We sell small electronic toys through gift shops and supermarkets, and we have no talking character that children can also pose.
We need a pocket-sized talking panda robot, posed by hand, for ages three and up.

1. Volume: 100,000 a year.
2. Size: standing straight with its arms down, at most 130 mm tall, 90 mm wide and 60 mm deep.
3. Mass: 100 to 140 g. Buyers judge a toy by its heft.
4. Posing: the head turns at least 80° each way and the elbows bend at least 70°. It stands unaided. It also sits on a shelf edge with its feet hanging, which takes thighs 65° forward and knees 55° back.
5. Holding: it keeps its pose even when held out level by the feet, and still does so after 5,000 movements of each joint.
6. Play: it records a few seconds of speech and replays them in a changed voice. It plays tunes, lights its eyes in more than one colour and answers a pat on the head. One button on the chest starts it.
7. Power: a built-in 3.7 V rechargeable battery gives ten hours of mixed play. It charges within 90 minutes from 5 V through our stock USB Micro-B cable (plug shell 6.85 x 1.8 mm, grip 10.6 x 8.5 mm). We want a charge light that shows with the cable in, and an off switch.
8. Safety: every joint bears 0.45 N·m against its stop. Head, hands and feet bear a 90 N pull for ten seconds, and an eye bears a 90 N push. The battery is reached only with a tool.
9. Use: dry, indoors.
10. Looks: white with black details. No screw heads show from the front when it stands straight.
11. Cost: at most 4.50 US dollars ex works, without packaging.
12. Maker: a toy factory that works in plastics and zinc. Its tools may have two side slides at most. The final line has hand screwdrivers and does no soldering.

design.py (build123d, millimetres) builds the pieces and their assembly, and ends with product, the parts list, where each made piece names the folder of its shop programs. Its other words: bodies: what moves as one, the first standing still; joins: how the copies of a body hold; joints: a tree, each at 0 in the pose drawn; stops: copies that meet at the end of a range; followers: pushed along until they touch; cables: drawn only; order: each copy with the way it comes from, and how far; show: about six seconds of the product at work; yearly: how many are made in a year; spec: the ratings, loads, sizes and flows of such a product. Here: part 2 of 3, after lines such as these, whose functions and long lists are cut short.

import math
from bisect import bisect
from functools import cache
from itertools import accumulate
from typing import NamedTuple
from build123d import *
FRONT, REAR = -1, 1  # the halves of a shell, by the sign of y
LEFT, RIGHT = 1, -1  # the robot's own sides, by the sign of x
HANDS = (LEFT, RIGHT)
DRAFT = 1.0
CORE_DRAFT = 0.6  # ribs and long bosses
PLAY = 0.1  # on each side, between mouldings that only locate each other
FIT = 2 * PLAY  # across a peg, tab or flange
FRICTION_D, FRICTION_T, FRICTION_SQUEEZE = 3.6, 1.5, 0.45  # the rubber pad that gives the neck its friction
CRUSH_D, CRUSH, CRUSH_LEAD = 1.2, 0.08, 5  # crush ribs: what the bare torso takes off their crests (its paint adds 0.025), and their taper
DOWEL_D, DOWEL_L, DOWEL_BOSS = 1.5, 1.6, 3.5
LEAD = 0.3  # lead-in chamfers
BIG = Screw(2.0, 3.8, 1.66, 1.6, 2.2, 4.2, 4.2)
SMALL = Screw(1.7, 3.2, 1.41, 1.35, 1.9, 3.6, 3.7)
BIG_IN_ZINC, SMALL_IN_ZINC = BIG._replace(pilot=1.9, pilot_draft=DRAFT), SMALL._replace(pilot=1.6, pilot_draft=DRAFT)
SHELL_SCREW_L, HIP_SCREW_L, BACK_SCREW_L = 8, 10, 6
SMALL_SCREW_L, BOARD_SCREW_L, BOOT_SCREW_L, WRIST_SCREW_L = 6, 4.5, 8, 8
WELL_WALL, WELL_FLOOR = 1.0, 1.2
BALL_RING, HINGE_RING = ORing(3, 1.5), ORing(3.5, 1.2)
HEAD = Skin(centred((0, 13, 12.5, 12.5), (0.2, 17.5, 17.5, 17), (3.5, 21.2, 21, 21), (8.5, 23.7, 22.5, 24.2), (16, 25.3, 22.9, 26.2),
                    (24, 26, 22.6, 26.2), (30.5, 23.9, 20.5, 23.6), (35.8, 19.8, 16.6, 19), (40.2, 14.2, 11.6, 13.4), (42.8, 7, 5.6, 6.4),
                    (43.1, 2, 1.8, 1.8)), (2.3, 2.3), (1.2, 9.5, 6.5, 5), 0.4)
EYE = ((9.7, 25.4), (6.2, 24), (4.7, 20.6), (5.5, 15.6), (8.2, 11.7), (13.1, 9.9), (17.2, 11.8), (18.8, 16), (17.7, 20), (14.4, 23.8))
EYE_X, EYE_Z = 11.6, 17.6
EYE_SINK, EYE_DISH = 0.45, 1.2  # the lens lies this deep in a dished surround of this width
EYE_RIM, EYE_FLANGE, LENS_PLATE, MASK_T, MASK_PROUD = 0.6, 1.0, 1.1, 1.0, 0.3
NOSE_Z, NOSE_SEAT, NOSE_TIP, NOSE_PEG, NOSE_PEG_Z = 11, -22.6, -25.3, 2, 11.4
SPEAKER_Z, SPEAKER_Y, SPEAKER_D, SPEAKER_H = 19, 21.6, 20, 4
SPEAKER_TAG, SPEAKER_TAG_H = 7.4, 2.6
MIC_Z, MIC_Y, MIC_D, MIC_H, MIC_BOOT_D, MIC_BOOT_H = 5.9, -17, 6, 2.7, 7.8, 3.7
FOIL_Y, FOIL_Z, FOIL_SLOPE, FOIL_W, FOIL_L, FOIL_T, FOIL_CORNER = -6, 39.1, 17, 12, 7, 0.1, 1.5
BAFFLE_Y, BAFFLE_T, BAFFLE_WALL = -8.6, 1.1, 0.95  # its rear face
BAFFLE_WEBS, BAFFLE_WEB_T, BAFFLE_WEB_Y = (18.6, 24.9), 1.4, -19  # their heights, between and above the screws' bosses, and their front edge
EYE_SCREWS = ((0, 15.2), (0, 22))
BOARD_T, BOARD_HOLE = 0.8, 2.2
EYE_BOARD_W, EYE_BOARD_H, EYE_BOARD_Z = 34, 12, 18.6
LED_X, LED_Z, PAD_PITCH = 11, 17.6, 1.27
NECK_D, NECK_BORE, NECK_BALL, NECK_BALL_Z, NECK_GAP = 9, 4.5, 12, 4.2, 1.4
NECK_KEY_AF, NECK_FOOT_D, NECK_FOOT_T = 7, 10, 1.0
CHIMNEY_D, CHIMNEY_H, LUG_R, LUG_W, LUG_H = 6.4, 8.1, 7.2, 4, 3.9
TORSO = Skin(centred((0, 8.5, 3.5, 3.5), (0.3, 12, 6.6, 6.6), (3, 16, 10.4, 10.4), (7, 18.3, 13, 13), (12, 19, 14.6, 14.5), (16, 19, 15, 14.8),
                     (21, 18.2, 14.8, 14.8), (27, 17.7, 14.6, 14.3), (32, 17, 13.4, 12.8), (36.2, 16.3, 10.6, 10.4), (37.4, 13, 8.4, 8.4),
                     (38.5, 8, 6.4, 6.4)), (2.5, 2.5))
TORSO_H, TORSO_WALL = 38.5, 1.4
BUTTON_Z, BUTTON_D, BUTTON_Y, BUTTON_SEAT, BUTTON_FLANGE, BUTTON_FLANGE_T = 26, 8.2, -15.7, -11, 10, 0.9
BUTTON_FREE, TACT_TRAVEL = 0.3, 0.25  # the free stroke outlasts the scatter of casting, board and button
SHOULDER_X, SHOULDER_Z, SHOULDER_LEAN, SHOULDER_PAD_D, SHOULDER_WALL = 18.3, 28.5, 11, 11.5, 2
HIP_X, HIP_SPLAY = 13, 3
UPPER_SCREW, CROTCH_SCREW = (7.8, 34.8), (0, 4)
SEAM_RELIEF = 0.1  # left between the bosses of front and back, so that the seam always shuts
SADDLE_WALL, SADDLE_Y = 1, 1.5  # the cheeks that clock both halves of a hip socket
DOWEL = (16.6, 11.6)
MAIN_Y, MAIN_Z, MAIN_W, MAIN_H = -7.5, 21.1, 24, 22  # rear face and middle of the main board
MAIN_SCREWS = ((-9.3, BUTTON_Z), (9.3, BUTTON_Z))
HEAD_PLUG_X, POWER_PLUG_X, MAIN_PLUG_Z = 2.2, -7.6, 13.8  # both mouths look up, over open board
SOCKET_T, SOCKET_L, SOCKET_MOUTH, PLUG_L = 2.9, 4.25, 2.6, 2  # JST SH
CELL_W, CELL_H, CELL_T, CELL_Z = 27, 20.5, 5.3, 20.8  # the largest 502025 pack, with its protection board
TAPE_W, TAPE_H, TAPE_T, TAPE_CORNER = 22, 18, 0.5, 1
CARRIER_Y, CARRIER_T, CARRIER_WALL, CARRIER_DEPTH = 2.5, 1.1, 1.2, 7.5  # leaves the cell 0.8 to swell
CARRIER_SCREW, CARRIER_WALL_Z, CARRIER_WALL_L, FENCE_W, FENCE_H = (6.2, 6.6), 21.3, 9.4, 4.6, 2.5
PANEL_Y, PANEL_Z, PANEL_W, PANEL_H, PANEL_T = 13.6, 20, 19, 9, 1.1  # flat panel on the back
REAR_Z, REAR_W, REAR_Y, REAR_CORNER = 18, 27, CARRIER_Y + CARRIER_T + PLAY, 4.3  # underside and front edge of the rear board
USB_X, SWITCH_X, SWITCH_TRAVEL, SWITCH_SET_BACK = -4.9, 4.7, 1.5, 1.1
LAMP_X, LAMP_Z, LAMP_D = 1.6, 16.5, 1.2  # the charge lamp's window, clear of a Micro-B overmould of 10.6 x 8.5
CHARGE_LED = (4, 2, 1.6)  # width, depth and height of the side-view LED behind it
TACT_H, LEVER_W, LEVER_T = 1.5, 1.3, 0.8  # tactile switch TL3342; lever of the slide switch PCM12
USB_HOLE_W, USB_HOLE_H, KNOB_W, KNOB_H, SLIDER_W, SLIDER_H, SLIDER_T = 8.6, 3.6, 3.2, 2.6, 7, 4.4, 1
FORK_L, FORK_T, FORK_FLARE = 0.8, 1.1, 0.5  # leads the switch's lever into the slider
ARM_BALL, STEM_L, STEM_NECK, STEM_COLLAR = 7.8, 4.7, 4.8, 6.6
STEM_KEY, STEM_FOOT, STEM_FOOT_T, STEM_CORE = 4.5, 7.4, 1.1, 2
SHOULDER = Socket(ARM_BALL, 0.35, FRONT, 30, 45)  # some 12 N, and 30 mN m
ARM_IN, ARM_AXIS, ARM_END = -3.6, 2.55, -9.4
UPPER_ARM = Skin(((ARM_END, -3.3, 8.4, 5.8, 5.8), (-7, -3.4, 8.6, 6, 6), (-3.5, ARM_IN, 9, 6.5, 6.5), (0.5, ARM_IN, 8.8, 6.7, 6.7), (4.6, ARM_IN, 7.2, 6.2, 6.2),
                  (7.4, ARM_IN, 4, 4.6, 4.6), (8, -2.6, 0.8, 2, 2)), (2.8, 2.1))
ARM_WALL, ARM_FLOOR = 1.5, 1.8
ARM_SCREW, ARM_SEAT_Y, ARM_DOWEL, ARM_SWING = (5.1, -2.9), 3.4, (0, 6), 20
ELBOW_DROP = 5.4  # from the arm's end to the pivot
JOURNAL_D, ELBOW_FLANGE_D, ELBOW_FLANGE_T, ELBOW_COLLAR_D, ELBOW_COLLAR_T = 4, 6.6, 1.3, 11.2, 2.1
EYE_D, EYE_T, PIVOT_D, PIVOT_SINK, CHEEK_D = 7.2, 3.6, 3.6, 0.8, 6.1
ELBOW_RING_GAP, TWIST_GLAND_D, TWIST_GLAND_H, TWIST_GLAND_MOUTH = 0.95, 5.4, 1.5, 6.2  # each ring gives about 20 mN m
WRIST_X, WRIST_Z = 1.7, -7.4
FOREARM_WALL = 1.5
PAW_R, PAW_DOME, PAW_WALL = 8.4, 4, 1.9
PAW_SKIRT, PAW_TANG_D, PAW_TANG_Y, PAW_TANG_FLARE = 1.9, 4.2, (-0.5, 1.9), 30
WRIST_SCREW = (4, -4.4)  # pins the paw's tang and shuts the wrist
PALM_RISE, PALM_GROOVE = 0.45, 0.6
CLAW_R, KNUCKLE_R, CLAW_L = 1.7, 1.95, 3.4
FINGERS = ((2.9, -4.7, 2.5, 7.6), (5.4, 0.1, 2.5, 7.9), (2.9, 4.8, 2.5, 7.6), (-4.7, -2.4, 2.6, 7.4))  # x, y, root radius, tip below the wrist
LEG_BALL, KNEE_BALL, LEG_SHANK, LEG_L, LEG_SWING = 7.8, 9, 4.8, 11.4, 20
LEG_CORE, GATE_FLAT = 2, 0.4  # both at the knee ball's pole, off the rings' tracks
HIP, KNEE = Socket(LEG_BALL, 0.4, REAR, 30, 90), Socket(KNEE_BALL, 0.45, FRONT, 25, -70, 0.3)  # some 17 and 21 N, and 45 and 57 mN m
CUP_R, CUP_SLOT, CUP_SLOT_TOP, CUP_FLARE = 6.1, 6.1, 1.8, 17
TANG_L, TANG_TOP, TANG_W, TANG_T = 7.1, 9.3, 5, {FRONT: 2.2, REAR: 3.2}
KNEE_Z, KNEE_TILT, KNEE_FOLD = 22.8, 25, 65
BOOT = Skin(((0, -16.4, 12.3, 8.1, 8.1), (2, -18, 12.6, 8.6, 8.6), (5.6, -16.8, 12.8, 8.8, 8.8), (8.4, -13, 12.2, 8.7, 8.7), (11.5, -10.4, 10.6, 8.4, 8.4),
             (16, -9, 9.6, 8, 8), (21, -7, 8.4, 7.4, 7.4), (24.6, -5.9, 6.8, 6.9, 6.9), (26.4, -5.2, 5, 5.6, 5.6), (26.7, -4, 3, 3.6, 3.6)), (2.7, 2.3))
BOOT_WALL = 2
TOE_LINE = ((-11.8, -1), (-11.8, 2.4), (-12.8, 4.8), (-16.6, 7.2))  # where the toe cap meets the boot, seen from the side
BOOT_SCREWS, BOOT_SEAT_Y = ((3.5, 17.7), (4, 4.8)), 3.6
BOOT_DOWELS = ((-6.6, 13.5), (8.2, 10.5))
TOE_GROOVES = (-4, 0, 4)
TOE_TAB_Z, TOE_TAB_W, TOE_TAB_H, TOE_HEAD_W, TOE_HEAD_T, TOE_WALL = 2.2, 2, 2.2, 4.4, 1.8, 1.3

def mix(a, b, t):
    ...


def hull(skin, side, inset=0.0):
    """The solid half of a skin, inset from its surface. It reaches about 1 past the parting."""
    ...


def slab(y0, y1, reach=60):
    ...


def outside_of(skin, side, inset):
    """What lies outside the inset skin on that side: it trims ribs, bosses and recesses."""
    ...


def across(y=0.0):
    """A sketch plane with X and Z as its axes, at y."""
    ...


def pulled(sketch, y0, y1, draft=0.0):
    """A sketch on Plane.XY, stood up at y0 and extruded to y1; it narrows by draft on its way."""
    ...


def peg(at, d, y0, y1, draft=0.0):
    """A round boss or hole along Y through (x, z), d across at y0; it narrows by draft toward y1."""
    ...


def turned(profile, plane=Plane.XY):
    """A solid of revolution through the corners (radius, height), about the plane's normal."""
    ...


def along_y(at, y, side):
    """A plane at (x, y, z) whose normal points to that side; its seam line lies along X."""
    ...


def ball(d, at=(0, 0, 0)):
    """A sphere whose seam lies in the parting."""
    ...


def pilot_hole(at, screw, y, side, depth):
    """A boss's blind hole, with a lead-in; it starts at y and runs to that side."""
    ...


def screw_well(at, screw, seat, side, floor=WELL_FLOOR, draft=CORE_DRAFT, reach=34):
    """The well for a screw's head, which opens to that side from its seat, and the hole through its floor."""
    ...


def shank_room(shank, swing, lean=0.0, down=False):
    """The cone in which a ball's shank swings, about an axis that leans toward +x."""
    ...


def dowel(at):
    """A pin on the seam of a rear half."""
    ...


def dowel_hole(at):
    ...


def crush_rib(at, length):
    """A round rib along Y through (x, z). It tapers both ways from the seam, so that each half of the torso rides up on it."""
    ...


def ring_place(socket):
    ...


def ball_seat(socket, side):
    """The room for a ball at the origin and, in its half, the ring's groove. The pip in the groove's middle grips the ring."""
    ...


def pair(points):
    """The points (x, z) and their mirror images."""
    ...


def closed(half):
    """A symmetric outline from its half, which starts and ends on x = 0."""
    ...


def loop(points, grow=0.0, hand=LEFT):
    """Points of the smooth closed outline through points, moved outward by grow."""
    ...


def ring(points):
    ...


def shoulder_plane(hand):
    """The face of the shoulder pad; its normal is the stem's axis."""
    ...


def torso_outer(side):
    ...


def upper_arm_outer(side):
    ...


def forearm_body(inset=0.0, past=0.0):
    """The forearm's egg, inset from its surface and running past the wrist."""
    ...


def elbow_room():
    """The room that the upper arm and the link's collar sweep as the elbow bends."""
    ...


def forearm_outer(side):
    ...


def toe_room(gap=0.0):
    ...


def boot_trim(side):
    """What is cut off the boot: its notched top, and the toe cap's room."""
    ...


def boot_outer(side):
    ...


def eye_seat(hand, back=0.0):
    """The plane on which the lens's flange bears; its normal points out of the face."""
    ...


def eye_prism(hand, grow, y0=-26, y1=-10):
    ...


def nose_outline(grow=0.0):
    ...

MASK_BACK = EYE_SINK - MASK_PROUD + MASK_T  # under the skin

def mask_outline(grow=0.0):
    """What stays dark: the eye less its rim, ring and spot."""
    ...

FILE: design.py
@cache
def eye_lens():
    """A diffusing plate, from which rim, ring and spot carry the light through the mask."""
    with BuildPart() as pocket:
        add(pulled(mask_outline(0.05), -10, -26))
        add(hull(HEAD, FRONT, MASK_BACK), mode=Mode.SUBTRACT)
    with BuildPart() as pipes:
        add(eye_prism(LEFT, -0.05))
        add(hull(HEAD, FRONT, EYE_SINK), mode=Mode.INTERSECT)
        split(bisect_by=eye_seat(LEFT, LENS_PLATE / 2))
    with BuildPart() as lens:
        add(eye_prism(LEFT, EYE_FLANGE))
        split(bisect_by=eye_seat(LEFT), keep=Keep.BOTTOM)
        split(bisect_by=eye_seat(LEFT, LENS_PLATE))
        add(pipes.part)
        add(pocket.part, mode=Mode.SUBTRACT)
    return lens.part


@cache
def eye_mask():
    """The opaque stop that lets the light out only at rim, ring and spot."""
    with BuildPart() as mask:  # it stands proud of the lens by MASK_PROUD
        add(pulled(mask_outline(), -10, -26))
        add(hull(HEAD, FRONT, MASK_BACK - MASK_T), mode=Mode.INTERSECT)
        add(hull(HEAD, FRONT, MASK_BACK), mode=Mode.SUBTRACT)
    return mask.part


def make_left_eye_lens():
    return eye_lens()


def make_right_eye_lens():
    return mirror(eye_lens(), about=Plane.YZ)


def make_left_eye_mask():
    return eye_mask()


def make_right_eye_mask():
    return mirror(eye_mask(), about=Plane.YZ)


def make_nose():
    height = NOSE_SEAT - NOSE_TIP
    with BuildPart() as nose:
        for size, level in ((1, 0), (0.98, 0.3), (0.9, 0.58), (0.72, 0.82), (0.45, 0.95), (0.15, 1)):
            with BuildSketch(across(NOSE_SEAT - level * height)):
                add(scale(nose_outline(), size, about=(0, NOSE_Z, 0), mode=Mode.PRIVATE))
        loft()
        r = NOSE_PEG / 2
        add(turned([(0, -0.5), (r, -0.5), (r, 1.7), (r - LEAD, 2), (0, 2)], along_y((0, NOSE_PEG_Z), NOSE_SEAT, REAR)))
    return nose.part


def make_eye_baffle():
    """Two dark tubes on a plate: they press the lenses home and keep the light off the white shell.
    Two webs join the tubes, so that a push on an eye reaches the screws without bending the eye board."""
    def tube_body(hand, at_plate, at_lens, y):
        return Solid.make_loft([ring([(x, level, z) for x, z in loop(EYE, grow, hand)]) for grow, level in ((at_plate, y), (at_lens, -22))], ruled=True)

    with BuildSketch() as webs:
        with Locations(*((0, z) for z in BAFFLE_WEBS)):
            Rectangle(2 * LED_X, BAFFLE_WEB_T)
    with BuildPart() as baffle:
        with BuildSketch(across(BAFFLE_Y)):
            with Locations((0, EYE_BOARD_Z)):
                Rectangle(2 * EYE_X, EYE_BOARD_H - 0.6)
        extrude(amount=BAFFLE_T)
        add(pulled(webs.sketch, BAFFLE_Y, BAFFLE_WEB_Y, CORE_DRAFT))
        add([tube_body(hand, EYE_FLANGE + 0.15, EYE_FLANGE - 0.15, BAFFLE_Y) for hand in HANDS])
        roots = baffle.edges().filter_by_position(Axis.Y, BAFFLE_WEB_Y + 1, BAFFLE_Y - BAFFLE_T - 1).filter_by(lambda e: abs(e.center().X) < EYE[0][0] - 1)
        fillet(roots, BAFFLE_WEB_T / 2)  # where the webs meet the tubes
        for hand in HANDS:
            split(bisect_by=eye_seat(hand, LENS_PLATE), keep=Keep.BOTTOM)
        bore = EYE_FLANGE - BAFFLE_WALL - 0.15
        add([tube_body(hand, bore - 0.3, bore, BAFFLE_Y - BAFFLE_T + 0.05) for hand in HANDS], mode=Mode.SUBTRACT)
        with BuildSketch(across(BAFFLE_Y)):
            with Locations(*pair([(LED_X, EYE_BOARD_Z)])):
                Circle(4.7)
            with Locations(*EYE_SCREWS):
                Circle(SMALL.clear / 2)
        extrude(amount=BAFFLE_T, mode=Mode.SUBTRACT)
    return baffle.part


def make_microphone_boot():
    """A rubber cup, its sound hole on z = 0."""
    r, bore, floor = MIC_BOOT_D / 2, 0.95 * MIC_D / 2, MIC_BOOT_H - MIC_H
    with BuildPart() as boot:
        with BuildSketch(Plane.XZ):
            Polygon((bore - 0.5, 0), (r - LEAD, 0), (r, LEAD), (r, MIC_BOOT_H), (bore, MIC_BOOT_H), (bore, floor), (bore - 0.5, floor), align=None)
        revolve(axis=Axis.Z)
    return boot.part


def make_friction_pad():
    """Silicone of 70 Shore A. Squeezed by the neck's ball it gives some 7 N, and about 35 mN m."""
    with BuildPart() as pad:
        Cylinder(FRICTION_D / 2, FRICTION_T, align=(Align.CENTER, Align.CENTER, Align.MIN))
    return pad.part


def make_touch_foil():  # senses a hand on the crown
    with BuildPart() as foil:
        with BuildSketch():
            RectangleRounded(FOIL_W, FOIL_L, FOIL_CORNER)
        extrude(amount=FOIL_T)
    return foil.part


def neck_key(grow=0.0):
    """The square with which the post stands in the torso: it bears the torque at the head's stops."""
    with BuildSketch() as key:
        RectangleRounded(NECK_KEY_AF + 2 * grow, NECK_KEY_AF + 2 * grow, 1.2 + grow)
    return key.sketch


def make_neck_post():
    """Its origin is the ball's centre. Crush ribs tighten its key and draw its shoulder onto the torso."""
    seat = -NECK_GAP - NECK_BALL_Z
    foot, sunk = seat - TORSO_WALL - FIT, CRUSH_D / 2 - CRUSH
    flank = NECK_KEY_AF / 2 + PLAY - sunk
    with BuildPart() as post:
        add(ball(NECK_BALL))
        add(turned([(0, seat), (NECK_D / 2, seat), (NECK_D / 2, 0), (CHIMNEY_D / 2, 0), (CHIMNEY_D / 2, CHIMNEY_H), (0, CHIMNEY_H)]))
        with BuildSketch(Plane.XY.offset(foot)):
            add(neck_key())
            with GridLocations(NECK_KEY_AF / 2, 2 * flank, 2, 2):
                Circle(CRUSH_D / 2)
        extrude(amount=seat - foot)
        with BuildSketch(Plane.XY.offset(foot)):
            Circle(NECK_FOOT_D / 2)
        extrude(amount=-NECK_FOOT_T)
        add([crush_rib(at, 3.6) for at in pair([(flank, seat - TORSO_WALL / 2), (NECK_FOOT_D / 2 - 0.8, seat - TORSO_WALL - sunk)])])
        with BuildSketch(mode=Mode.PRIVATE) as lug:
            with Locations((0, CHIMNEY_H)):
                Rectangle(LUG_W, LUG_H, align=(Align.CENTER, Align.MAX))
        add(pulled(lug.sketch, 0, LUG_R, CORE_DRAFT))
        add(neck_bore(), mode=Mode.SUBTRACT)
    return post.part


def neck_bore():
    """The way for the wires: it tapers to a waist, and both mouths are eased."""
    low, r = -NECK_GAP - NECK_BALL_Z - TORSO_WALL - FIT - NECK_FOOT_T, NECK_BORE / 2
    ends = [(r + 0.4, low), (r + 0.08, low + 0.4), (r, 0), (r + 0.08, CHIMNEY_H - 0.25), (r + 0.3, CHIMNEY_H)]
    return turned([(0, low), *ends, (0, CHIMNEY_H)])


# ================================================================ torso
LOWER_SCREW = (HIP_X - TANG_L * math.sin(math.radians(HIP_SPLAY)), TANG_L * math.cos(math.radians(HIP_SPLAY)))
BACK_SCREWS = [*pair([UPPER_SCREW]), CROTCH_SCREW]
WELL_Y = CARRIER_Y + CARRIER_T  # the back's wells and bosses end here, and the carrier lies on them
REAR_EDGE = PANEL_Y - PANEL_T - PLAY  # of the rear board
USB_Y, SWITCH_Y = REAR_EDGE - 2.65, REAR_EDGE - SWITCH_SET_BACK - 2.35
USB_Z, KNOB_Z = REAR_Z + BOARD_T + 1.2, REAR_Z + BOARD_T + 0.7


def stem_key(grow=0.0):
    with BuildSketch() as key:
        Rectangle(STEM_KEY + 2 * grow, STEM_KEY + 2 * grow, rotation=45)
    return key.sketch


def torso_seats():
    """What both halves leave free at the seam, for the neck, the stems and the hip sockets."""
    with BuildPart() as seats:
        with BuildSketch(Plane.XY.offset(TORSO_H - 2)):
            add(neck_key(PLAY))
        extrude(amount=3)
        for hand in HANDS:
            with BuildSketch(shoulder_plane(hand).offset(1)):
                add(stem_key(PLAY / 2))
            extrude(amount=-SHOULDER_WALL - 2)
            with BuildSketch(shoulder_plane(hand).offset(-SHOULDER_WALL)):
                Circle(STEM_FOOT / 2 + 0.2)
            extrude(amount=-1.6)
    return [*seats.solids(), *(ball(2 * CUP_R + FIT, (hand * HIP_X, 0, 0)) for hand in HANDS)]


def hip_place(hand):
    return Pos(hand * HIP_X, 0, 0) * Rot(0, -hand * HIP_SPLAY, 0)


def tang_pockets():
    """Both tangs of a hip socket drop into one pocket of the front casting, which has a lead-in."""
    pocket, mouth = pulled(tang_outline(PLAY / 2), -TANG_T[FRONT], 3, -DRAFT)[0], pulled(tang_outline(PLAY / 2), SADDLE_Y - 0.6, 3, -30)[0]
    return [room.moved(hip_place(hand)) for room in (pocket, mouth) for hand in HANDS]


def dowel_pads(side):
    with BuildSketch() as pads:
        with Locations(*pair([(DOWEL[0] + 1, DOWEL[1])])):
            SlotOverall(DOWEL_BOSS + 2, DOWEL_BOSS)
    return pulled(pads.sketch, 0, 16 * side, -DRAFT)


def make_front_torso():
    board_y, boss_y = MAIN_Y - BOARD_T, WELL_Y - SEAM_RELIEF
    with BuildPart() as fittings:
        add([peg(at, BIG.boss, boss_y, -18, -DRAFT) for at in BACK_SCREWS])
        add([peg(at, BIG.boss, -TANG_T[FRONT], -18, -DRAFT) for at in pair([LOWER_SCREW])])
        with BuildSketch(mode=Mode.PRIVATE) as saddle:
            with Locations((0, TANG_L)):
                Rectangle(TANG_W + 2 * SADDLE_WALL, TANG_TOP - TANG_L - 0.3, align=(Align.CENTER, Align.MIN))
        add([pulled(saddle.sketch, SADDLE_Y, -18, -DRAFT)[0].moved(hip_place(hand)) for hand in HANDS])
        with BuildSketch(mode=Mode.PRIVATE) as webs:  # they tie bosses and saddles to the wall
            with Locations(*pair([UPPER_SCREW])):
                Rectangle(BIG.boss - 0.6, 4, align=(Align.CENTER, Align.MIN))
            with Locations(CROTCH_SCREW):
                Rectangle(BIG.boss - 0.6, 4, align=(Align.CENTER, Align.MAX))
            with Locations(*pair([(HIP_X + TANG_W - 0.2, DOWEL[1])])):
                Rectangle(TANG_W, DOWEL[1] - TANG_L + 0.3, align=(Align.CENTER, Align.MAX))
        add(pulled(webs.sketch, 0, -18, -DRAFT))
        with BuildSketch(mode=Mode.PRIVATE) as rests:  # the carrier's walls land on them when a USB plug is pushed in
            with Locations(*pair([(CELL_W / 2 + 4.1, REAR_Z)])):
                Rectangle(8, TORSO_WALL)
        add(pulled(rests.sketch, CARRIER_Y - CARRIER_DEPTH - PLAY, -18, -DRAFT))
        add([peg(at, SMALL.boss, board_y, -18, -2 * DRAFT) for at in MAIN_SCREWS])
        add(peg((0, BUTTON_Z), BUTTON_FLANGE + 1, BUTTON_SEAT, -18, -2 * DRAFT))
        add(dowel_pads(FRONT))
        add(outside_of(TORSO, FRONT, TORSO_WALL / 2), mode=Mode.SUBTRACT)
    with BuildPart() as torso:
        add(torso_outer(FRONT))
        add(hull(TORSO, FRONT, TORSO_WALL), mode=Mode.SUBTRACT)
        add(fittings.part)
        add(torso_seats(), mode=Mode.SUBTRACT)
        for room in tang_pockets():
            add(room, mode=Mode.SUBTRACT)
        r = BUTTON_D / 2 + 0.15
        add(turned([(0, -0.2), (r + LEAD, -0.2), (r, LEAD), (r + 0.06, 2.9), (r + 1.3, 4.6), (r + 1.3, 6), (0, 6)],
                   along_y((0, BUTTON_Z), BUTTON_SEAT, FRONT)), mode=Mode.SUBTRACT)
        add([pilot_hole(at, BIG_IN_ZINC, boss_y, FRONT, 5.4) for at in BACK_SCREWS], mode=Mode.SUBTRACT)
        add([pilot_hole(at, BIG_IN_ZINC, -TANG_T[FRONT], FRONT, 5.2) for at in pair([LOWER_SCREW])], mode=Mode.SUBTRACT)
        add([pilot_hole(at, SMALL_IN_ZINC, board_y, FRONT, 4.2) for at in MAIN_SCREWS], mode=Mode.SUBTRACT)
        add([dowel_hole(at) for at in pair([DOWEL])], mode=Mode.SUBTRACT)
    return torso.part


def panel_outline(grow=0.0):
    with BuildSketch() as panel:
        with Locations((0, PANEL_Z)):
            RectangleRounded(PANEL_W + 2 * grow, PANEL_H + 2 * grow, 1.2 + grow)
    return panel.sketch


def make_rear_torso():
    with BuildPart() as fittings:
        add([peg(at, BIG.well + 2 * WELL_WALL, WELL_Y, 18, -1.5 * DRAFT) for at in BACK_SCREWS])
        add([peg(at, SMALL.boss, WELL_Y, 18, -1.5 * DRAFT) for at in pair([CARRIER_SCREW])])
        add(dowel_pads(REAR))
        add(pulled(panel_outline(1), PANEL_Y - PANEL_T, 16, -5))
        with BuildSketch(mode=Mode.PRIVATE) as guides:  # slots for the rear board
            with Locations(*pair([(REAR_W / 2 + 2, REAR_Z + BOARD_T / 2)])):
                Rectangle(6.4, BOARD_T + 2.2)
        add(pulled(guides.sketch, REAR_Y + 1, 16, -1.5 * DRAFT))
        add(outside_of(TORSO, REAR, TORSO_WALL / 2), mode=Mode.SUBTRACT)
    with BuildSketch() as slot:
        with Locations((0, REAR_Z + BOARD_T / 2)):
            Rectangle(REAR_W + 0.5, BOARD_T + 0.35)
    with BuildSketch() as openings:
        with Locations((USB_X, USB_Z)):  # passes the shell of a USB Micro-B plug, 6.85 x 1.8
            RectangleRounded(USB_HOLE_W, USB_HOLE_H, 0.8)
        with Locations((SWITCH_X, KNOB_Z)):
            RectangleRounded(KNOB_W + SWITCH_TRAVEL + 2 * FIT, KNOB_H + 2 * FIT, 0.3)
        with Locations((LAMP_X, LAMP_Z)):
            Circle(LAMP_D / 2)
    with BuildPart() as torso:
        add(torso_outer(REAR))
        add(hull(TORSO, REAR, TORSO_WALL), mode=Mode.SUBTRACT)
        add(fittings.part)
        add(torso_seats(), mode=Mode.SUBTRACT)
        add(pulled(slot.sketch, REAR_Y, REAR_EDGE - REAR_CORNER + 1.6, DRAFT), mode=Mode.SUBTRACT)
        add([*pulled(panel_outline(), PANEL_Y, 16, -10), *pulled(panel_outline(0.1), PANEL_Y - PANEL_T, 10, -2)], mode=Mode.SUBTRACT)
        add(pulled(openings.sketch, 11, 16), mode=Mode.SUBTRACT)
        add([pulled(tang_outline(FIT), -1, TANG_T[REAR] + FIT, DRAFT)[0].moved(hip_place(hand)) for hand in HANDS], mode=Mode.SUBTRACT)
        add([screw_well(at, BIG, WELL_Y + WELL_FLOOR, REAR, draft=1.5 * DRAFT) for at in BACK_SCREWS], mode=Mode.SUBTRACT)
        add([pilot_hole(at, SMALL_IN_ZINC, WELL_Y, REAR, 4.2) for at in pair([CARRIER_SCREW])], mode=Mode.SUBTRACT)
        add([dowel(at) for at in pair([DOWEL])])
    return torso.part


def make_chest_button():
    """Its flange bears on z = 0, and its face looks to +z."""
    r, top, tip = BUTTON_D / 2, BUTTON_SEAT - BUTTON_Y, BUTTON_SEAT - (MAIN_Y - BOARD_T - TACT_H - BUTTON_FREE)
    with BuildPart() as button:
        with BuildSketch(Plane.XZ):
            with BuildLine():
                ThreePointArc((0, top), (r / 2, top - 0.08), (r - 0.4, top - 0.3))
                Polyline((r - 0.4, top - 0.3), (r - 0.06, top - 0.7), (r, 0), (BUTTON_FLANGE / 2, 0), (BUTTON_FLANGE / 2, -BUTTON_FLANGE_T), (r - 1.1, -BUTTON_FLANGE_T),
                         (r - 1.2, top - 1.4), (1.05, top - 1.3), (0.95, tip), (0, tip), (0, top))
            make_face()
        revolve(axis=Axis.Z)
    return button.part


def make_cell_carrier():
    """An insulating tray. Screwed into the back, it shuts the rear board in its slots; its walls lead the push of a USB plug past the cell."""
    half_w, half_h = CELL_W / 2 + FIT, CELL_H / 2 + FIT
    with BuildSketch() as walls:  # the cell's leads pass under them
        with Locations(*pair([(half_w + CARRIER_WALL / 2, CARRIER_WALL_Z)])):
            Rectangle(CARRIER_WALL, CARRIER_WALL_L)
    with BuildSketch() as fences:
        with Locations(*pair([(CARRIER_SCREW[0], CELL_Z + way * (half_h + CARRIER_WALL / 2)) for way in (1, -1)])):
            Rectangle(FENCE_W, CARRIER_WALL)
    with BuildPart() as carrier:
        with BuildSketch(across(WELL_Y)):
            with Locations((0, CELL_Z)):
                RectangleRounded(2 * half_w, 2 * half_h, 1.5)
            add([walls.sketch, fences.sketch])
            for x, z in pair([CARRIER_SCREW]):
                SlotCenterPoint((x, z + 2), (x, z), FENCE_W)
            with Locations(*pair([CARRIER_SCREW])):
                Circle(SMALL.clear / 2, mode=Mode.SUBTRACT)
        extrude(amount=CARRIER_T)
        add(pulled(walls.sketch, CARRIER_Y, CARRIER_Y - CARRIER_DEPTH, CORE_DRAFT))
        add(pulled(fences.sketch, CARRIER_Y, CARRIER_Y - FENCE_H, 2 * DRAFT))
    return carrier.part


def make_switch_slider():
    """Its flange bears on z = 0, and its knob looks to +z."""
    with BuildPart() as slider:
        with BuildSketch():
            RectangleRounded(SLIDER_W, SLIDER_H, 0.6)
        extrude(amount=-SLIDER_T)
        with BuildSketch():
            RectangleRounded(KNOB_W, KNOB_H, 0.3)
        extrude(amount=PANEL_T + 1)
        chamfer(slider.edges().group_by(Axis.Z)[-1], 0.25)
        with BuildSketch(Plane.XZ):
            x, tip = (LEVER_W + FIT) / 2, -SLIDER_T - FORK_L
            Polygon((x, -SLIDER_T), (x, tip + FORK_FLARE), (x + FORK_FLARE, tip), (x + FORK_T, tip), (x + FORK_T, -SLIDER_T), align=None)
            mirror(about=Plane.YZ)
        extrude(amount=FORK_T / 2, both=True)
        with BuildSketch(Plane.XY.offset(-SLIDER_T)):
            Rectangle(LEVER_W + FIT, LEVER_T + 2 * FIT)
        extrude(amount=1.4, mode=Mode.SUBTRACT)
    return slider.part


# ================================================================ arms
STEM_FLARE = math.asin(STEM_NECK / ARM_BALL)  # the neck is a cone about the ball's centre, so that it lands on the socket's mouth along a line
STEM_END = -SHOULDER_WALL - FIT - STEM_FOOT_T
FLANGE_TOP = ARM_FLOOR + ELBOW_FLANGE_T  # above the arm's end
TWIST_RING_Z, ELBOW_RING_Y = ARM_END + FLANGE_TOP + TWIST_GLAND_H / 2, -(EYE_T + ELBOW_RING_GAP) / 2
CHEEK_Y = {FRONT: -EYE_T / 2 - ELBOW_RING_GAP, REAR: EYE_T / 2}
PIVOT_END = CHEEK_Y[REAR] + PIVOT_SINK  # the elbow's screw seats against it, and leaves the friction to the ring


def stem_core():
    """Evens the wall from the foot, and leaves the ball whole."""
    return turned([(0, STEM_END), (STEM_CORE / 2, STEM_END), (STEM_CORE / 2 - 0.15, STEM_L + 1), (0, STEM_L + 1)])


def make_shoulder_stem():
    """It stands along z, the torso's pad on z = 0. Crush ribs tighten its key and draw its collar onto the pad."""
    r, foot, sunk = STEM_COLLAR / 2, -SHOULDER_WALL - FIT, CRUSH_D / 2 - CRUSH
    with BuildPart() as stem:
        add(ball(ARM_BALL, (0, 0, STEM_L)))
        add(turned([(0, 0), (r, 0), (r, STEM_L - r / math.tan(STEM_FLARE)), (0, STEM_L)]))
        with BuildSketch():
            add(stem_key())
            with Locations(*(Rot(0, 0, 45 + 90 * k) for k in range(4))):
                with Locations(*(((STEM_KEY + PLAY) / 2 - sunk, y) for y in (-STEM_KEY / 3, STEM_KEY / 3))):
                    Circle(CRUSH_D / 2)
        extrude(amount=foot)
        with BuildSketch(Plane.XY.offset(foot)):
            Circle(STEM_FOOT / 2)
        extrude(amount=-STEM_FOOT_T)
        add([crush_rib(at, 3.6) for at in pair([(STEM_FOOT / 2 - 0.9, -SHOULDER_WALL - sunk)])])
        add(stem_core(), mode=Mode.SUBTRACT)
    return stem.part


def upper_arm_seats():
    """What both halves leave free at the seam: for the stem's neck, the elbow link, and the ring on its stub."""
    depth = 4.2
    mouth = turned([(0, 0), (depth * math.tan(STEM_FLARE + math.radians(ARM_SWING)), depth), (0, depth)], Plane((0, 0, 0), x_dir=(0, 0, 1), z_dir=(-1, 0, 0)))
    r, flange, top = (JOURNAL_D + PLAY) / 2, ELBOW_FLANGE_D / 2 + FIT, FLANGE_TOP + TWIST_GLAND_H
    with BuildPart() as link:
        add(turned([(0, -0.5), (r + 0.6, -0.5), (r, 0.2), (r, ARM_FLOOR), (flange, ARM_FLOOR), (flange, FLANGE_TOP + PLAY),
                    (1, FLANGE_TOP + PLAY), (1, top + 0.4), (0, top + 0.4)]))  # its tip clears the gate's scar
        with BuildSketch(Plane.XY.offset(FLANGE_TOP)):  # the gland widens at the seam, which so takes the ring in without a nip
            tangent = TWIST_GLAND_D ** 2 / 2 / TWIST_GLAND_MOUTH
            rise = math.sqrt(TWIST_GLAND_D ** 2 / 4 - tangent ** 2)
            Circle(TWIST_GLAND_D / 2)
            Polygon(*closed([(0, -rise), (tangent, -rise), (TWIST_GLAND_MOUTH / 2, 0), (tangent, rise), (0, rise)]), align=None)
        extrude(amount=TWIST_GLAND_H + PLAY)
    return [mouth, link.part.moved(Pos(ARM_AXIS, 0, ARM_END))]


@cache
def upper_arm_half(side):
    with BuildPart() as fittings:
        add(peg((0, 0), ARM_BALL + 2.4, 0, 9 * side, -DRAFT))
        add(peg(ARM_SCREW, BIG.boss if side == FRONT else BIG.well + 2 * WELL_WALL, 0, 9 * side, -DRAFT))
        with BuildSketch(mode=Mode.PRIVATE) as pads:
            with Locations((ARM_AXIS, ARM_END)):  # the floor, and the gland's walls
                Rectangle(14, 2 * (FLANGE_TOP + TWIST_GLAND_H + 1.2))
            with Locations((ARM_IN, 0)):
                Rectangle(4.2, 16)
            with Locations(ARM_DOWEL):
                Rectangle(DOWEL_BOSS, 4)
            with Locations(ARM_SCREW):
                Rectangle(5, BIG.boss - 0.6, align=(Align.MIN, Align.CENTER))
        add(pulled(pads.sketch, 0, 9 * side, -DRAFT))
        if side == SHOULDER.side:
            centre = ring_place(SHOULDER).position
            add(peg((centre.X, centre.Z), BALL_RING.bore + 2 * (BALL_RING.cord + WELL_WALL), 0, 9 * side, -DRAFT))
        add(outside_of(UPPER_ARM, side, ARM_WALL / 2), mode=Mode.SUBTRACT)
    with BuildPart() as arm:
        add(upper_arm_outer(side))
        add(hull(UPPER_ARM, side, ARM_WALL), mode=Mode.SUBTRACT)
        add(fittings.part)
        add(ball_seat(SHOULDER, side), mode=Mode.SUBTRACT)
        add(upper_arm_seats(), mode=Mode.SUBTRACT)
        if side == FRONT:
            add([pilot_hole(ARM_SCREW, BIG, 0, FRONT, SHELL_SCREW_L - ARM_SEAT_Y + 0.5), dowel_hole(ARM_DOWEL)], mode=Mode.SUBTRACT)
        else:
            add(screw_well(ARM_SCREW, BIG, ARM_SEAT_Y, REAR, ARM_SEAT_Y), mode=Mode.SUBTRACT)
            add(dowel(ARM_DOWEL))
    return arm.part


def make_left_upper_arm_front():
    return upper_arm_half(FRONT)


def make_left_upper_arm_rear():
    return upper_arm_half(REAR)


def make_right_upper_arm_front():
    return mirror(upper_arm_half(FRONT), about=Plane.YZ)


def make_right_upper_arm_rear():
    return mirror(upper_arm_half(REAR), about=Plane.YZ)


def make_elbow_link():
    """Its origin is the pivot; its journal points up into the arm, and ends in a stub for the ring."""
    low, high, r = ELBOW_DROP - ELBOW_COLLAR_T, ELBOW_DROP - PLAY, ELBOW_COLLAR_D / 2
    flange, top, stub = ELBOW_DROP + ARM_FLOOR + PLAY, ELBOW_DROP + FLANGE_TOP, PIVOT_D / 2
    with BuildPart() as link:
        add(turned([(0, low), (r - 0.9, low + 0.15), (r, low + 1), (r, high - 0.12), (JOURNAL_D / 2, high), (JOURNAL_D / 2, flange),
                    (ELBOW_FLANGE_D / 2, flange), (ELBOW_FLANGE_D / 2, top - LEAD), (ELBOW_FLANGE_D / 2 - LEAD, top), (stub, top),
                    (stub, top + TWIST_GLAND_H - LEAD), (stub - LEAD, top + TWIST_GLAND_H), (0, top + TWIST_GLAND_H)]))
        with BuildSketch(Plane.XZ):
            Circle(EYE_D / 2)
            Rectangle(EYE_D - 0.2, low + 0.7, align=(Align.CENTER, Align.MIN))
            Circle((PIVOT_D + FIT) / 2, mode=Mode.SUBTRACT)
        extrude(amount=EYE_T / 2, both=True)
    return link.part


def paw_seat():
    with BuildPart() as seat:
        Cylinder(PAW_R + PLAY, 2 * (PAW_SKIRT + PLAY))
        with BuildSketch(Plane.XY.offset(PAW_SKIRT)):  # it is open above, where the bent elbow comes near
            Circle(PAW_R + PLAY)
            Rectangle(10, 7.6, align=(Align.MAX, Align.CENTER), mode=Mode.INTERSECT)
        extrude(amount=2.5)
    return seat.part.moved(Pos(WRIST_X, 0, WRIST_Z))


WRIST_BOSS = {FRONT: SMALL.boss, REAR: SMALL.well + 2 * WELL_WALL}
WRIST_BOSS_Y = dict(zip((FRONT, REAR), PAW_TANG_Y))


@cache
def forearm_half(side):
    with BuildPart() as bosses:
        add(peg((0, 0), CHEEK_D, CHEEK_Y[side], 11 * side, -CORE_DRAFT))
        add(peg(WRIST_SCREW, WRIST_BOSS[side], WRIST_BOSS_Y[side], 11 * side, -CORE_DRAFT))
        with BuildSketch(mode=Mode.PRIVATE) as web:
            SlotCenterPoint(mix((0, 0), WRIST_SCREW, 0.5), WRIST_SCREW, 3)
        add(pulled(web.sketch, CHEEK_Y[side] + LEAD * side, 11 * side, -CORE_DRAFT))
        add(forearm_body(FOREARM_WALL / 3), mode=Mode.INTERSECT)
    with BuildPart() as forearm:
        add(forearm_outer(side))
        add(forearm_body(FOREARM_WALL, 1), mode=Mode.SUBTRACT)
        for room in (*elbow_room(), paw_seat()):
            add(room, mode=Mode.SUBTRACT)
        add(bosses.part)
        if side == FRONT:
            r, length = PIVOT_D / 2, PIVOT_END - CHEEK_Y[FRONT]
            add(turned([(0, -0.5), (r, -0.5), (r, 1), (r - 0.04, length - 0.2), (r - 0.25, length), (0, length)], along_y((0, 0), CHEEK_Y[FRONT], REAR)))
            add([pilot_hole((0, 0), SMALL, PIVOT_END, FRONT, 9.5), pilot_hole(WRIST_SCREW, SMALL, WRIST_BOSS_Y[FRONT], FRONT, 6.5)], mode=Mode.SUBTRACT)
        else:
            add(peg((0, 0), PIVOT_D + PLAY, CHEEK_Y[REAR], PIVOT_END, DRAFT), mode=Mode.SUBTRACT)
            add([screw_well((0, 0), SMALL, PIVOT_END + WELL_FLOOR, REAR), screw_well(WRIST_SCREW, SMALL, WRIST_BOSS_Y[REAR] + WELL_FLOOR, REAR)], mode=Mode.SUBTRACT)
    return forearm.part


def make_left_forearm_front():
    return forearm_half(FRONT)


def make_left_forearm_rear():
    return forearm_half(REAR)


def make_right_forearm_front():
    return mirror(forearm_half(FRONT), about=Plane.YZ)


def make_right_forearm_rear():
    return mirror(forearm_half(REAR), about=Plane.YZ)

def paw_dome(radius, depth, top):
    with BuildPart() as dome:
        with BuildSketch(Plane.XZ):
            with BuildLine():
                Spline((0, -depth), (0.55 * radius, -0.9 * depth), (0.88 * radius, -0.6 * depth), (radius - 0.05, 0), tangents=((1, 0), (0.1, 1)))
                Polyline((radius - 0.05, 0), (radius, top), (0, top), (0, -depth))
            make_face()
        revolve(axis=Axis.Z)
    return dome.part


PAW_EYE = (WRIST_SCREW[0] - WRIST_X, WRIST_SCREW[1] - WRIST_Z)


def paw_notch(side):
    """The paw's skirt straddles the boss of the wrist's screw, which keys it."""
    with BuildSketch() as notch:
        with Locations(PAW_EYE):
            Circle(WRIST_BOSS[side] / 2 + 1.5 * PLAY)
    return pulled(notch.sketch, 3 * side, 12 * side)[0]


@cache
def paw():
    """The wrist is on z = 0, and the claws point down."""
    with BuildPart() as pads:  # the raised half under the fingers and the thumb's strap, with a groove between them
        with BuildSketch():
            Rectangle(PAW_R, 2 * PAW_R, align=(Align.MIN, Align.CENTER))
            with Locations((-PALM_GROOVE, FINGERS[-1][1])):
                Rectangle(-FINGERS[-1][0] - PALM_GROOVE, 2 * FINGERS[-1][2] - 0.4, align=(Align.MAX, Align.CENTER))
            Circle(PAW_R - 0.7, mode=Mode.INTERSECT)
        extrude(amount=-6)
        add(paw_dome(PAW_R + 0.2, PAW_DOME + PALM_RISE, PAW_SKIRT), mode=Mode.INTERSECT)
    with BuildPart() as hand:
        add(paw_dome(PAW_R, PAW_DOME, PAW_SKIRT))
        add(pads.part)
        for x, y, r, tip in FINGERS:
            with BuildSketch(Plane.XZ.offset(-y).shift_origin((x, y, 0))):
                with BuildLine():
                    claw, knuckle = CenterArc((0, CLAW_R - tip), CLAW_R, -90, 80), CLAW_L - tip
                    Polyline(claw @ 1, (KNUCKLE_R, knuckle), (r - 0.12, knuckle + 0.25), (r + 0.05, -0.5), (0, -0.5), claw @ 0)
                make_face()
            revolve(axis=Axis((x, y, 0), (0, 0, 1)))
        add(paw_dome(PAW_R - PAW_WALL, PAW_DOME - PAW_WALL, PAW_SKIRT + 0.1), mode=Mode.SUBTRACT)
        add([turned([(0, 1.5 - tip), (0.55, 1.5 - tip), (0.85, 0.5), (0, 0.5)], Plane((x, y, 0))) for x, y, r, tip in FINGERS], mode=Mode.SUBTRACT)
        add([paw_notch(side) for side in (FRONT, REAR)], mode=Mode.SUBTRACT)
        add(paw_tang())
    return hand.part


def paw_tang():
    """It rises from a broad root in the palm; its head is clamped between the forearm's bosses."""
    (front, rear), root, r = PAW_TANG_Y, PAW_WALL * 0.75 - PAW_DOME, PAW_TANG_D / 2
    taper = (PAW_EYE[1] - root) * math.tan(math.radians(CORE_DRAFT))
    with BuildPart() as tang:
        with BuildSketch(Plane.XY.offset(root)):
            with Locations((0, (front + rear) / 2)):
                Rectangle(2 * PAW_R, rear - front + 2 * taper)
        extrude(amount=PAW_EYE[1] + PAW_TANG_D - root, taper=CORE_DRAFT)
        with BuildSketch(Plane.XZ):
            with Locations(PAW_EYE):
                Circle(r)
            ends = [(PAW_EYE[0] + r * math.cos(a), PAW_EYE[1] + r * math.sin(a), a) for a in map(math.radians, (DRAFT, 180 - PAW_TANG_FLARE))]
            Polygon(*((x, z) for x, z, _ in ends), *((x + (z - root) * math.tan(a), root) for x, z, a in ends[::-1]), align=None)
        extrude(amount=PAW_R, both=True, mode=Mode.INTERSECT)
        add(peg(PAW_EYE, SMALL.clear, front - 1, rear + 1), mode=Mode.SUBTRACT)
    return tang.part


def make_left_paw():
    return paw()


def make_right_paw():
    return mirror(paw(), about=Plane.YZ)


# ================================================================ legs
LEG_END = -LEG_L - KNEE_BALL / 2 + GATE_FLAT


def leg_core():
    """Evens the wall of both balls from the knee's pole."""
    return turned([(0, LEG_END), (LEG_CORE / 2, LEG_END), (LEG_CORE / 2 - 0.2, 1), (0, 1)])


def make_leg_link():
    """The hip's ball is at the origin, the knee's below it."""
    with BuildPart() as link:
        add([ball(LEG_BALL), ball(KNEE_BALL, (0, 0, -LEG_L))])
        Cylinder(LEG_SHANK / 2, LEG_L, align=(Align.CENTER, Align.CENTER, Align.MAX))
        fillet(link.edges().filter_by(GeomType.CIRCLE).filter_by(lambda e: abs(e.radius - LEG_SHANK / 2) < 0.01), 0.4)
        split(bisect_by=Plane.XY.offset(LEG_END))
        add(leg_core(), mode=Mode.SUBTRACT)
    return link.part


def slot_flare():
    """Eases the slot's flanks, so that a leg that leans sideways still swings forward."""
    r, flare = LEG_SHANK / 2 + 0.12, math.tan(math.radians(CUP_FLARE))
    profile = Face(Wire.make_polygon([(x, 0, z) for x, z in closed([(0, -1), (r + flare, -1), (r + 8 * flare, -8), (0, -8)])]))
    return Solid.revolve(profile, 95, Axis((0, 0, 0), (-1, 0, 0)))


def hip_seats(side):
    """What half a hip socket leaves free: for the ball, its ring and its shank."""
    return [ball_seat(HIP, side), shank_room(LEG_SHANK, LEG_SWING, down=True)]


def tang_outline(grow=0.0):
    with BuildSketch() as tang:
        with Locations((0, TANG_TOP / 2)):
            RectangleRounded(TANG_W + 2 * grow, TANG_TOP + 2 * grow, 1 + grow)
    return tang.sketch


def hip_socket(side):
    """Half of the cup under the torso, with the tang that the hip's screw clamps into its saddle. Its origin is the ball's centre."""
    with BuildPart() as cup:
        add(ball(2 * CUP_R))
        add(pulled(tang_outline(), 0, side * TANG_T[side], 2 * DRAFT))
        add(peg((0, TANG_L), BIG.clear, 0, 5 * side, CORE_DRAFT), mode=Mode.SUBTRACT)
        add(slab(0, -8 * side), mode=Mode.SUBTRACT)
        add(hip_seats(side), mode=Mode.SUBTRACT)
        if side == FRONT:
            with BuildSketch(mode=Mode.PRIVATE) as slot:  # lets the leg swing forward to sit
                with Locations((0, CUP_SLOT_TOP)):
                    RectangleRounded(CUP_SLOT, 9, 2.2, align=(Align.CENTER, Align.MAX))
            add(pulled(slot.sketch, 0.5, -7, -DRAFT), mode=Mode.SUBTRACT)
            add(slot_flare(), mode=Mode.SUBTRACT)
    return cup.part


def make_hip_socket_front():
    return hip_socket(FRONT)


def make_hip_socket_rear():
    return hip_socket(REAR)


def knee_opening():
    """The slot in the boot's top: the link tilts forward and sideways, and folds further back. Its flanks hold the ball."""
    ahead, behind = LEG_SWING - KNEE_TILT, KNEE_FOLD - LEG_SWING
    r = LEG_SHANK / 2 / math.cos(math.radians(LEG_SWING)) + 0.06
    half = [(0, 0.1), (r + 0.04, 0.1), (r + 11 * math.tan(math.radians(LEG_SWING)), 11), (0, 11)]
    swept = Solid.revolve(Face(Wire.make_polygon([(0, y, z) for y, z in closed(half)])), behind - ahead, Axis.Y).moved(Rot(0, ahead, 0))
    return [room.moved(Pos(0, 0, KNEE_Z)) for room in (swept, *(shank_room(LEG_SHANK, LEG_SWING, lean) for lean in (ahead, behind)))]


@cache
def boot_half(side):
    """The half on the REAR side of its parting faces the other boot, and takes the screws' heads."""
    inner = side == REAR
    with BuildPart() as fittings:
        add(peg((0, KNEE_Z), KNEE_BALL + 2.6, 0, 11 * side, -DRAFT))
        add([peg(at, SMALL.well + 2.2 if inner else SMALL.boss, 0, 11 * side, -DRAFT) for at in BOOT_SCREWS])
        with BuildSketch(mode=Mode.PRIVATE) as walls:
            with Locations((0, KNEE_Z - 2.6)):
                Rectangle(20, 7, align=(Align.CENTER, Align.MIN))
            for x, z in BOOT_DOWELS:
                SlotCenterPoint((x + math.copysign(1, x), z), (x, z), DOWEL_BOSS)
            add(toe_room(-TOE_WALL))
        add(pulled(walls.sketch, 0, 11 * side, -DRAFT))
        add(outside_of(BOOT, side, BOOT_WALL / 2), mode=Mode.SUBTRACT)
    with BuildPart() as boot:
        add(boot_outer(side))
        add(hull(BOOT, side, BOOT_WALL), mode=Mode.SUBTRACT)
        add(fittings.part)
        add(boot_trim(side), mode=Mode.SUBTRACT)
        for room in (ball_seat(KNEE, side).moved(Pos(0, 0, KNEE_Z)), *knee_opening(), toe_slot()):
            add(room, mode=Mode.SUBTRACT)
        if inner:
            add([screw_well(at, SMALL, BOOT_SEAT_Y, REAR, BOOT_SEAT_Y) for at in BOOT_SCREWS], mode=Mode.SUBTRACT)
            add([dowel(at) for at in BOOT_DOWELS])
        else:
            add([pilot_hole(at, SMALL, 0, FRONT, BOOT_SCREW_L - BOOT_SEAT_Y + 0.8) for at in BOOT_SCREWS], mode=Mode.SUBTRACT)
            add([dowel_hole(at) for at in BOOT_DOWELS], mode=Mode.SUBTRACT)
    return boot.part


def toe_slot():
    """Passes the toe cap's tab through the boot's front wall."""
    return Solid.make_box(4, TOE_TAB_W + FIT, TOE_TAB_H + FIT, Plane((TOE_LINE[0][0] - 2, -(TOE_TAB_W + FIT) / 2, TOE_TAB_Z - PLAY)))


def make_left_boot_outer():
    return boot_half(FRONT)


def make_left_boot_inner():
    return boot_half(REAR)


def make_right_boot_outer():
    return mirror(boot_half(FRONT), about=Plane.XZ)


def make_right_boot_inner():
    return mirror(boot_half(REAR), about=Plane.XZ)


def toe_pocket(below=0.0):
    """Cores the toe cap out from under the sole."""
    with BuildPart() as pocket:
        with BuildSketch(Plane.XY.offset(-below)):
            with Locations((TOE_LINE[0][0] - 2.3, 0)):
                SlotOverall(5.4, 1.6, rotation=90)
        extrude(amount=3.6 + below, taper=2)
    return pocket.part


def make_toe_cap():
    back = TOE_LINE[0][0] + TOE_WALL + 0.2
    with BuildPart() as grooves:
        with Locations(*((TOE_LINE[0][0], y, 4) for y in TOE_GROOVES if y <= 0)):
            Box(14, 0.6, 12)
        add(hull(BOOT, FRONT, 0.75), mode=Mode.SUBTRACT)
    with BuildPart() as toe:
        add(pulled(toe_room(PLAY / 2), 0, -12))
        add(hull(BOOT, FRONT, 0.15), mode=Mode.INTERSECT)
        add(grooves.part, mode=Mode.SUBTRACT)
        mirror(about=Plane.XZ)
        with BuildSketch(Plane.XY.offset(TOE_TAB_Z)):  # the tab that the halves trap
            with Locations((back, 0)):
                Rectangle(2.6, TOE_TAB_W, align=(Align.MAX, Align.CENTER))
                Rectangle(TOE_HEAD_T, TOE_HEAD_W, align=(Align.MIN, Align.CENTER))
        extrude(amount=TOE_TAB_H)
        add(toe_pocket(), mode=Mode.SUBTRACT)
    return toe.part


# ================================================================ boards, bare: the underside is on z = 0
def board_blank(width, height, corner, holes):
    with BuildPart() as board:
        with BuildSketch():
            RectangleRounded(width, height, corner)
            with Locations(*holes):
                Circle(BOARD_HOLE / 2, mode=Mode.SUBTRACT)
        extrude(amount=BOARD_T)
    return board.part


def make_main_board():
    return board_blank(MAIN_W, MAIN_H, 2, [(x, z - MAIN_Z) for x, z in MAIN_SCREWS])


def make_eye_board():
    return board_blank(EYE_BOARD_W, EYE_BOARD_H, 3, [(x, z - EYE_BOARD_Z) for x, z in EYE_SCREWS])


def make_rear_board():
    half, corner, set_back = REAR_W / 2, PANEL_W / 2 - 0.4, REAR_EDGE - SWITCH_SET_BACK
    with BuildPart() as board:
        with BuildSketch() as outline:
            Polygon((-half, REAR_Y), (half, REAR_Y), (half, REAR_EDGE - REAR_CORNER), (corner + SWITCH_SET_BACK, set_back), (0.4, set_back),
                    (0.4 - SWITCH_SET_BACK, REAR_EDGE), (-corner, REAR_EDGE), (-half, REAR_EDGE - REAR_CORNER), align=None)
            fillet(outline.vertices(), 0.8)
        extrude(amount=BOARD_T)
    return board.part


def make_cell_tape():
    with BuildPart() as tape:
        with BuildSketch():
            RectangleRounded(TAPE_W, TAPE_H, TAPE_CORNER)
        extrude(amount=TAPE_T)
    return tape.part


# ================================================================ bought parts
ON_BOARD = (Align.CENTER, Align.CENTER, Align.MIN)


def tapping_screw(screw, length):
    r, head, tip = screw.d / 2, screw.head_d / 2, 0.8 * screw.d
    with BuildPart() as part:
        with BuildSketch(Plane.XZ):
            Polygon((0, -length), (0.18 * r, -length), (r, tip - length), (r, 0), (head, 0), (head, 0.58 * screw.head_h), (0.68 * head, screw.head_h),
                    (0, screw.head_h), align=None)
        revolve(axis=Axis.Z)
        with BuildSketch(Plane.XY.offset(screw.head_h)):  # cross recess
            Rectangle(screw.d, 0.45)
            Rectangle(0.45, screw.d)
        extrude(amount=-0.6 * screw.head_h, mode=Mode.SUBTRACT)
    return part.part


def o_ring(size):
    with BuildPart() as part:
        Torus(sum(size) / 2, size.cord / 2)
    return part.part


def make_speaker():
    """Its rim is on z = 0, and its magnet above."""
    r = SPEAKER_D / 2
    with BuildPart() as speaker:
        with BuildSketch(Plane.XZ):
            Polygon((0, 0.5), (3, 0.9), (r - 1.2, 0.4), (r - 1.2, 0), (r, 0), (r, 1.8), (5.6, 2.4), (5.6, SPEAKER_H), (0, SPEAKER_H), align=None)
        revolve(axis=Axis.Z)
        with Locations((0, -SPEAKER_TAG, 1.5)):  # solder tags
            Box(5, 2.2, SPEAKER_TAG_H - 1.5, align=ON_BOARD)
    return speaker.part


def make_microphone():
    with BuildPart() as microphone:
        Cylinder(MIC_D / 2, MIC_H, align=ON_BOARD)
        chamfer(microphone.edges().filter_by(GeomType.CIRCLE), 0.2)
    return microphone.part


def make_cell():  # its protection circuit and thermistor lie under the wrap at its +x end
    with BuildPart() as cell:
        Box(CELL_W, CELL_H, CELL_T, align=ON_BOARD)
        fillet(cell.edges(), 1.2)
    return cell.part


def make_led():
    with BuildPart() as led:
        Box(3.2, 2.8, 1.9, align=ON_BOARD)
        with Locations((0, 0, 1.9)):
            Hole(1.2, 0.2)
    return led.part


def make_charge_led():
    """Its lit face looks toward +y."""
    width, depth, height = CHARGE_LED
    with BuildPart() as led:
        Box(width, depth, height, align=ON_BOARD)
        with Locations((0, depth / 2, height / 2)):
            Box(width - 0.8, 0.4, height - 0.4, mode=Mode.SUBTRACT)
    return led.part


def make_tactile_switch():
    with BuildPart() as switch:
        Box(5.2, 5.2, 0.9, align=ON_BOARD)
        chamfer(switch.edges().filter_by(Axis.Z), 1)
        with GridLocations(5.4, 3.8, 2, 2):
            Box(2.4, 0.6, 0.2, align=ON_BOARD)
        with Locations((0, 0, 0.9)):
            Hole(1.05, 0.3 + TACT_TRAVEL)
    return switch.part


def make_tactile_plunger():
    with BuildPart() as plunger:
        with Locations((0, 0, 0.6)):
            Cylinder(1, TACT_H - 0.6, align=ON_BOARD)
    return plunger.part


def make_slide_switch():
    """Its lever comes out toward +y."""
    with BuildPart() as switch:
        with Locations((0, 0.3, 0)):
            Box(6.7, 2.6, 1.4, align=ON_BOARD)
        with Locations((0, 1.2, 0.7)):
            Box(LEVER_W + SWITCH_TRAVEL, 1.6, LEVER_T + 0.06, mode=Mode.SUBTRACT)
    return switch.part


def make_slide_lever():
    with BuildPart() as lever:
        with Locations((0, 0.4, 0.7)):
            Box(LEVER_W, 2.75, LEVER_T, align=(Align.CENTER, Align.MIN, Align.CENTER))
    return lever.part


def make_usb_socket():
    """USB Micro-B: the mouth, 6.9 x 1.85, looks toward +y."""
    with BuildPart() as socket:
        with BuildSketch(across(3.35)) as shell:
            Polygon((-2.9, 0), (2.9, 0), (3.75, 0.9), (3.75, 2.45), (-3.75, 2.45), (-3.75, 0.9), align=None)
            fillet(shell.vertices(), 0.4)
        extrude(amount=5)
        with BuildSketch(across(3.35)):
            Polygon((-2.7, 0.3), (2.7, 0.3), (3.45, 1.05), (3.45, 2.15), (-3.45, 2.15), (-3.45, 1.05), align=None)
            with Locations((0, 1.55)):
                Rectangle(5, 0.6, mode=Mode.SUBTRACT)
        extrude(amount=3.5, mode=Mode.SUBTRACT)
    return socket.part


def plug_section(ways, grip=0.0):
    """JST SH, 1 mm pitch: a key on each flank lets the plug in one way only."""
    with BuildSketch() as outline:
        Rectangle(ways + 0.6, 2.1 + grip)
        with Locations((0, 0.5)):
            Rectangle(ways + 1.2, 0.7)
    return outline.sketch


def sh_socket(ways):
    """Its mouth is on z = 0, and opens to +z."""
    with BuildPart() as socket:
        with BuildSketch():
            Rectangle(ways + 2, SOCKET_T)
        extrude(amount=-SOCKET_L)
        with BuildSketch():
            add(plug_section(ways))
        extrude(amount=-3, mode=Mode.SUBTRACT)
    return socket.part


def sh_plug(ways):
    with BuildPart() as plug:
        with BuildSketch():
            add(plug_section(ways, 0.04))
        extrude(amount=-3)
        Box(ways + 1, SOCKET_T - 0.1, PLUG_L, align=ON_BOARD)
    return plug.part


TORSO_PITCH, TORSO_ROLL, TORSO_YAW = 6, 6.2, 0
HEAD_NOD, HEAD_TILT, HEAD_TURN = -2, -7, 37
ARM_POSE = {RIGHT: (-18, 3, 10, 12), LEFT: (100, 9, 4, 1)}  # forward, outward, elbow twist, elbow bend
RIGHT_LEG_POSE, LEFT_LEG_SIDEWAYS = (5, 6), 9  # forward and toward +x, from upright
TOE_OUT = {RIGHT: 53, LEFT: 22}


def leg_lean(forward, sideways):
    return Rot(-forward, 0, 0) * Rot(0, -sideways, 0)


torso_lean = Rot(0, 0, TORSO_YAW) * Rot(TORSO_PITCH, TORSO_ROLL, 0)
right_knee = ((torso_lean * Pos(RIGHT * HIP_X, 0, 0)).position + (leg_lean(*RIGHT_LEG_POSE) * Pos(0, 0, -LEG_L)).position)
torso_at = Pos(0, 0, KNEE_Z - right_knee.Z) * torso_lean
neck_at = torso_at * Pos(0, 0, TORSO_H + NECK_GAP + NECK_BALL_Z)
head_at = neck_at * Rot(HEAD_NOD, HEAD_TILT, HEAD_TURN) * Pos(0, 0, -NECK_BALL_Z)
stem_at, arm_at, elbow_at, forearm_at, hip_at, leg_at, boot_at = ({} for _ in range(7))
for hand in HANDS:
    forward, outward, twist, bend = ARM_POSE[hand]
    stem_at[hand] = torso_at * shoulder_plane(hand).location
    arm_at[hand] = (torso_at * Pos(hand * SHOULDER_X, 0, SHOULDER_Z) * Rot(0, -hand * SHOULDER_LEAN, 0) * Pos(hand * STEM_L, 0, 0)
                    * Rot(-forward, -hand * outward, 0))
    elbow_at[hand] = arm_at[hand] * Pos(hand * ARM_AXIS, 0, ARM_END - ELBOW_DROP) * Rot(0, 0, hand * twist)
    forearm_at[hand] = elbow_at[hand] * Rot(0, hand * bend, 0)
    hip_at[hand] = torso_at * hip_place(hand)
left_step = math.degrees(math.acos((hip_at[LEFT].position.Z - KNEE_Z) / LEG_L / math.cos(math.radians(LEFT_LEG_SIDEWAYS))))
LEG_POSE = {RIGHT: RIGHT_LEG_POSE, LEFT: (left_step, LEFT_LEG_SIDEWAYS)}
for hand, lean in LEG_POSE.items():
    leg_at[hand] = Pos(hip_at[hand].position) * leg_lean(*lean)
    boot_at[hand] = Pos((leg_at[hand] * Pos(0, 0, -LEG_L)).position) * Rot(0, 0, 90 + hand * TOE_OUT[hand]) * Pos(0, 0, -KNEE_Z)

# Held straight, the head turns 90 each way and tilts 6 to 9; a hip swings 75 forward and about 20 every other way; a knee folds 65 back,
# and tilts 25 forward and 20 sideways.
NECK_RANGE = {"turn": [-134, 38], "tilt": [-2, 16], "lean": [-8, 4]}
SHOULDER_RANGE = {LEFT: {"turn": [-190, 31], "tilt": [-19, 17], "lean": [-4, 23]}, RIGHT: {"turn": [-91, 128], "tilt": [-19, 20], "lean": [-11, 9]}}
HIP_RANGE = {LEFT: {"turn": [-67, 32], "tilt": [-9, 45], "lean": [-38, 8]}, RIGHT: {"turn": [-25, 70], "tilt": [-48, 176], "lean": [-33, 3]}}
KNEE_RANGE = {LEFT: {"turn": [-67, 22], "tilt": [-19, 20], "lean": [-22, 40]}, RIGHT: {"turn": [-22, 54], "tilt": [-14, 22], "lean": [-123, 180]}}
ARM_CLEAR = {LEFT: {"left shoulder.lean": 10}, RIGHT: {"right shoulder.turn": 100}}
ELBOW_CLEAR = {LEFT: {"left arm twist": -90}, RIGHT: {"right arm twist": 80}}
KNEE_STRAIGHT = {LEFT: {"left knee.turn": -35}, RIGHT: {}}


def facing(at, y, side):
    """A place at (x, y, z) whose z axis points to that side."""
    return along_y(at, y, side).location


button_at = torso_at * facing((0, BUTTON_Z), BUTTON_SEAT, FRONT)
tact_at = torso_at * facing((0, BUTTON_Z), MAIN_Y - BOARD_T, FRONT)
switch_at = torso_at * Pos(SWITCH_X, SWITCH_Y, REAR_Z + BOARD_T)
head_plug_at, power_plug_at = (torso_at * Pos(x, MAIN_Y + SOCKET_T / 2, MAIN_PLUG_Z + SOCKET_MOUTH) for x in (HEAD_PLUG_X, POWER_PLUG_X))
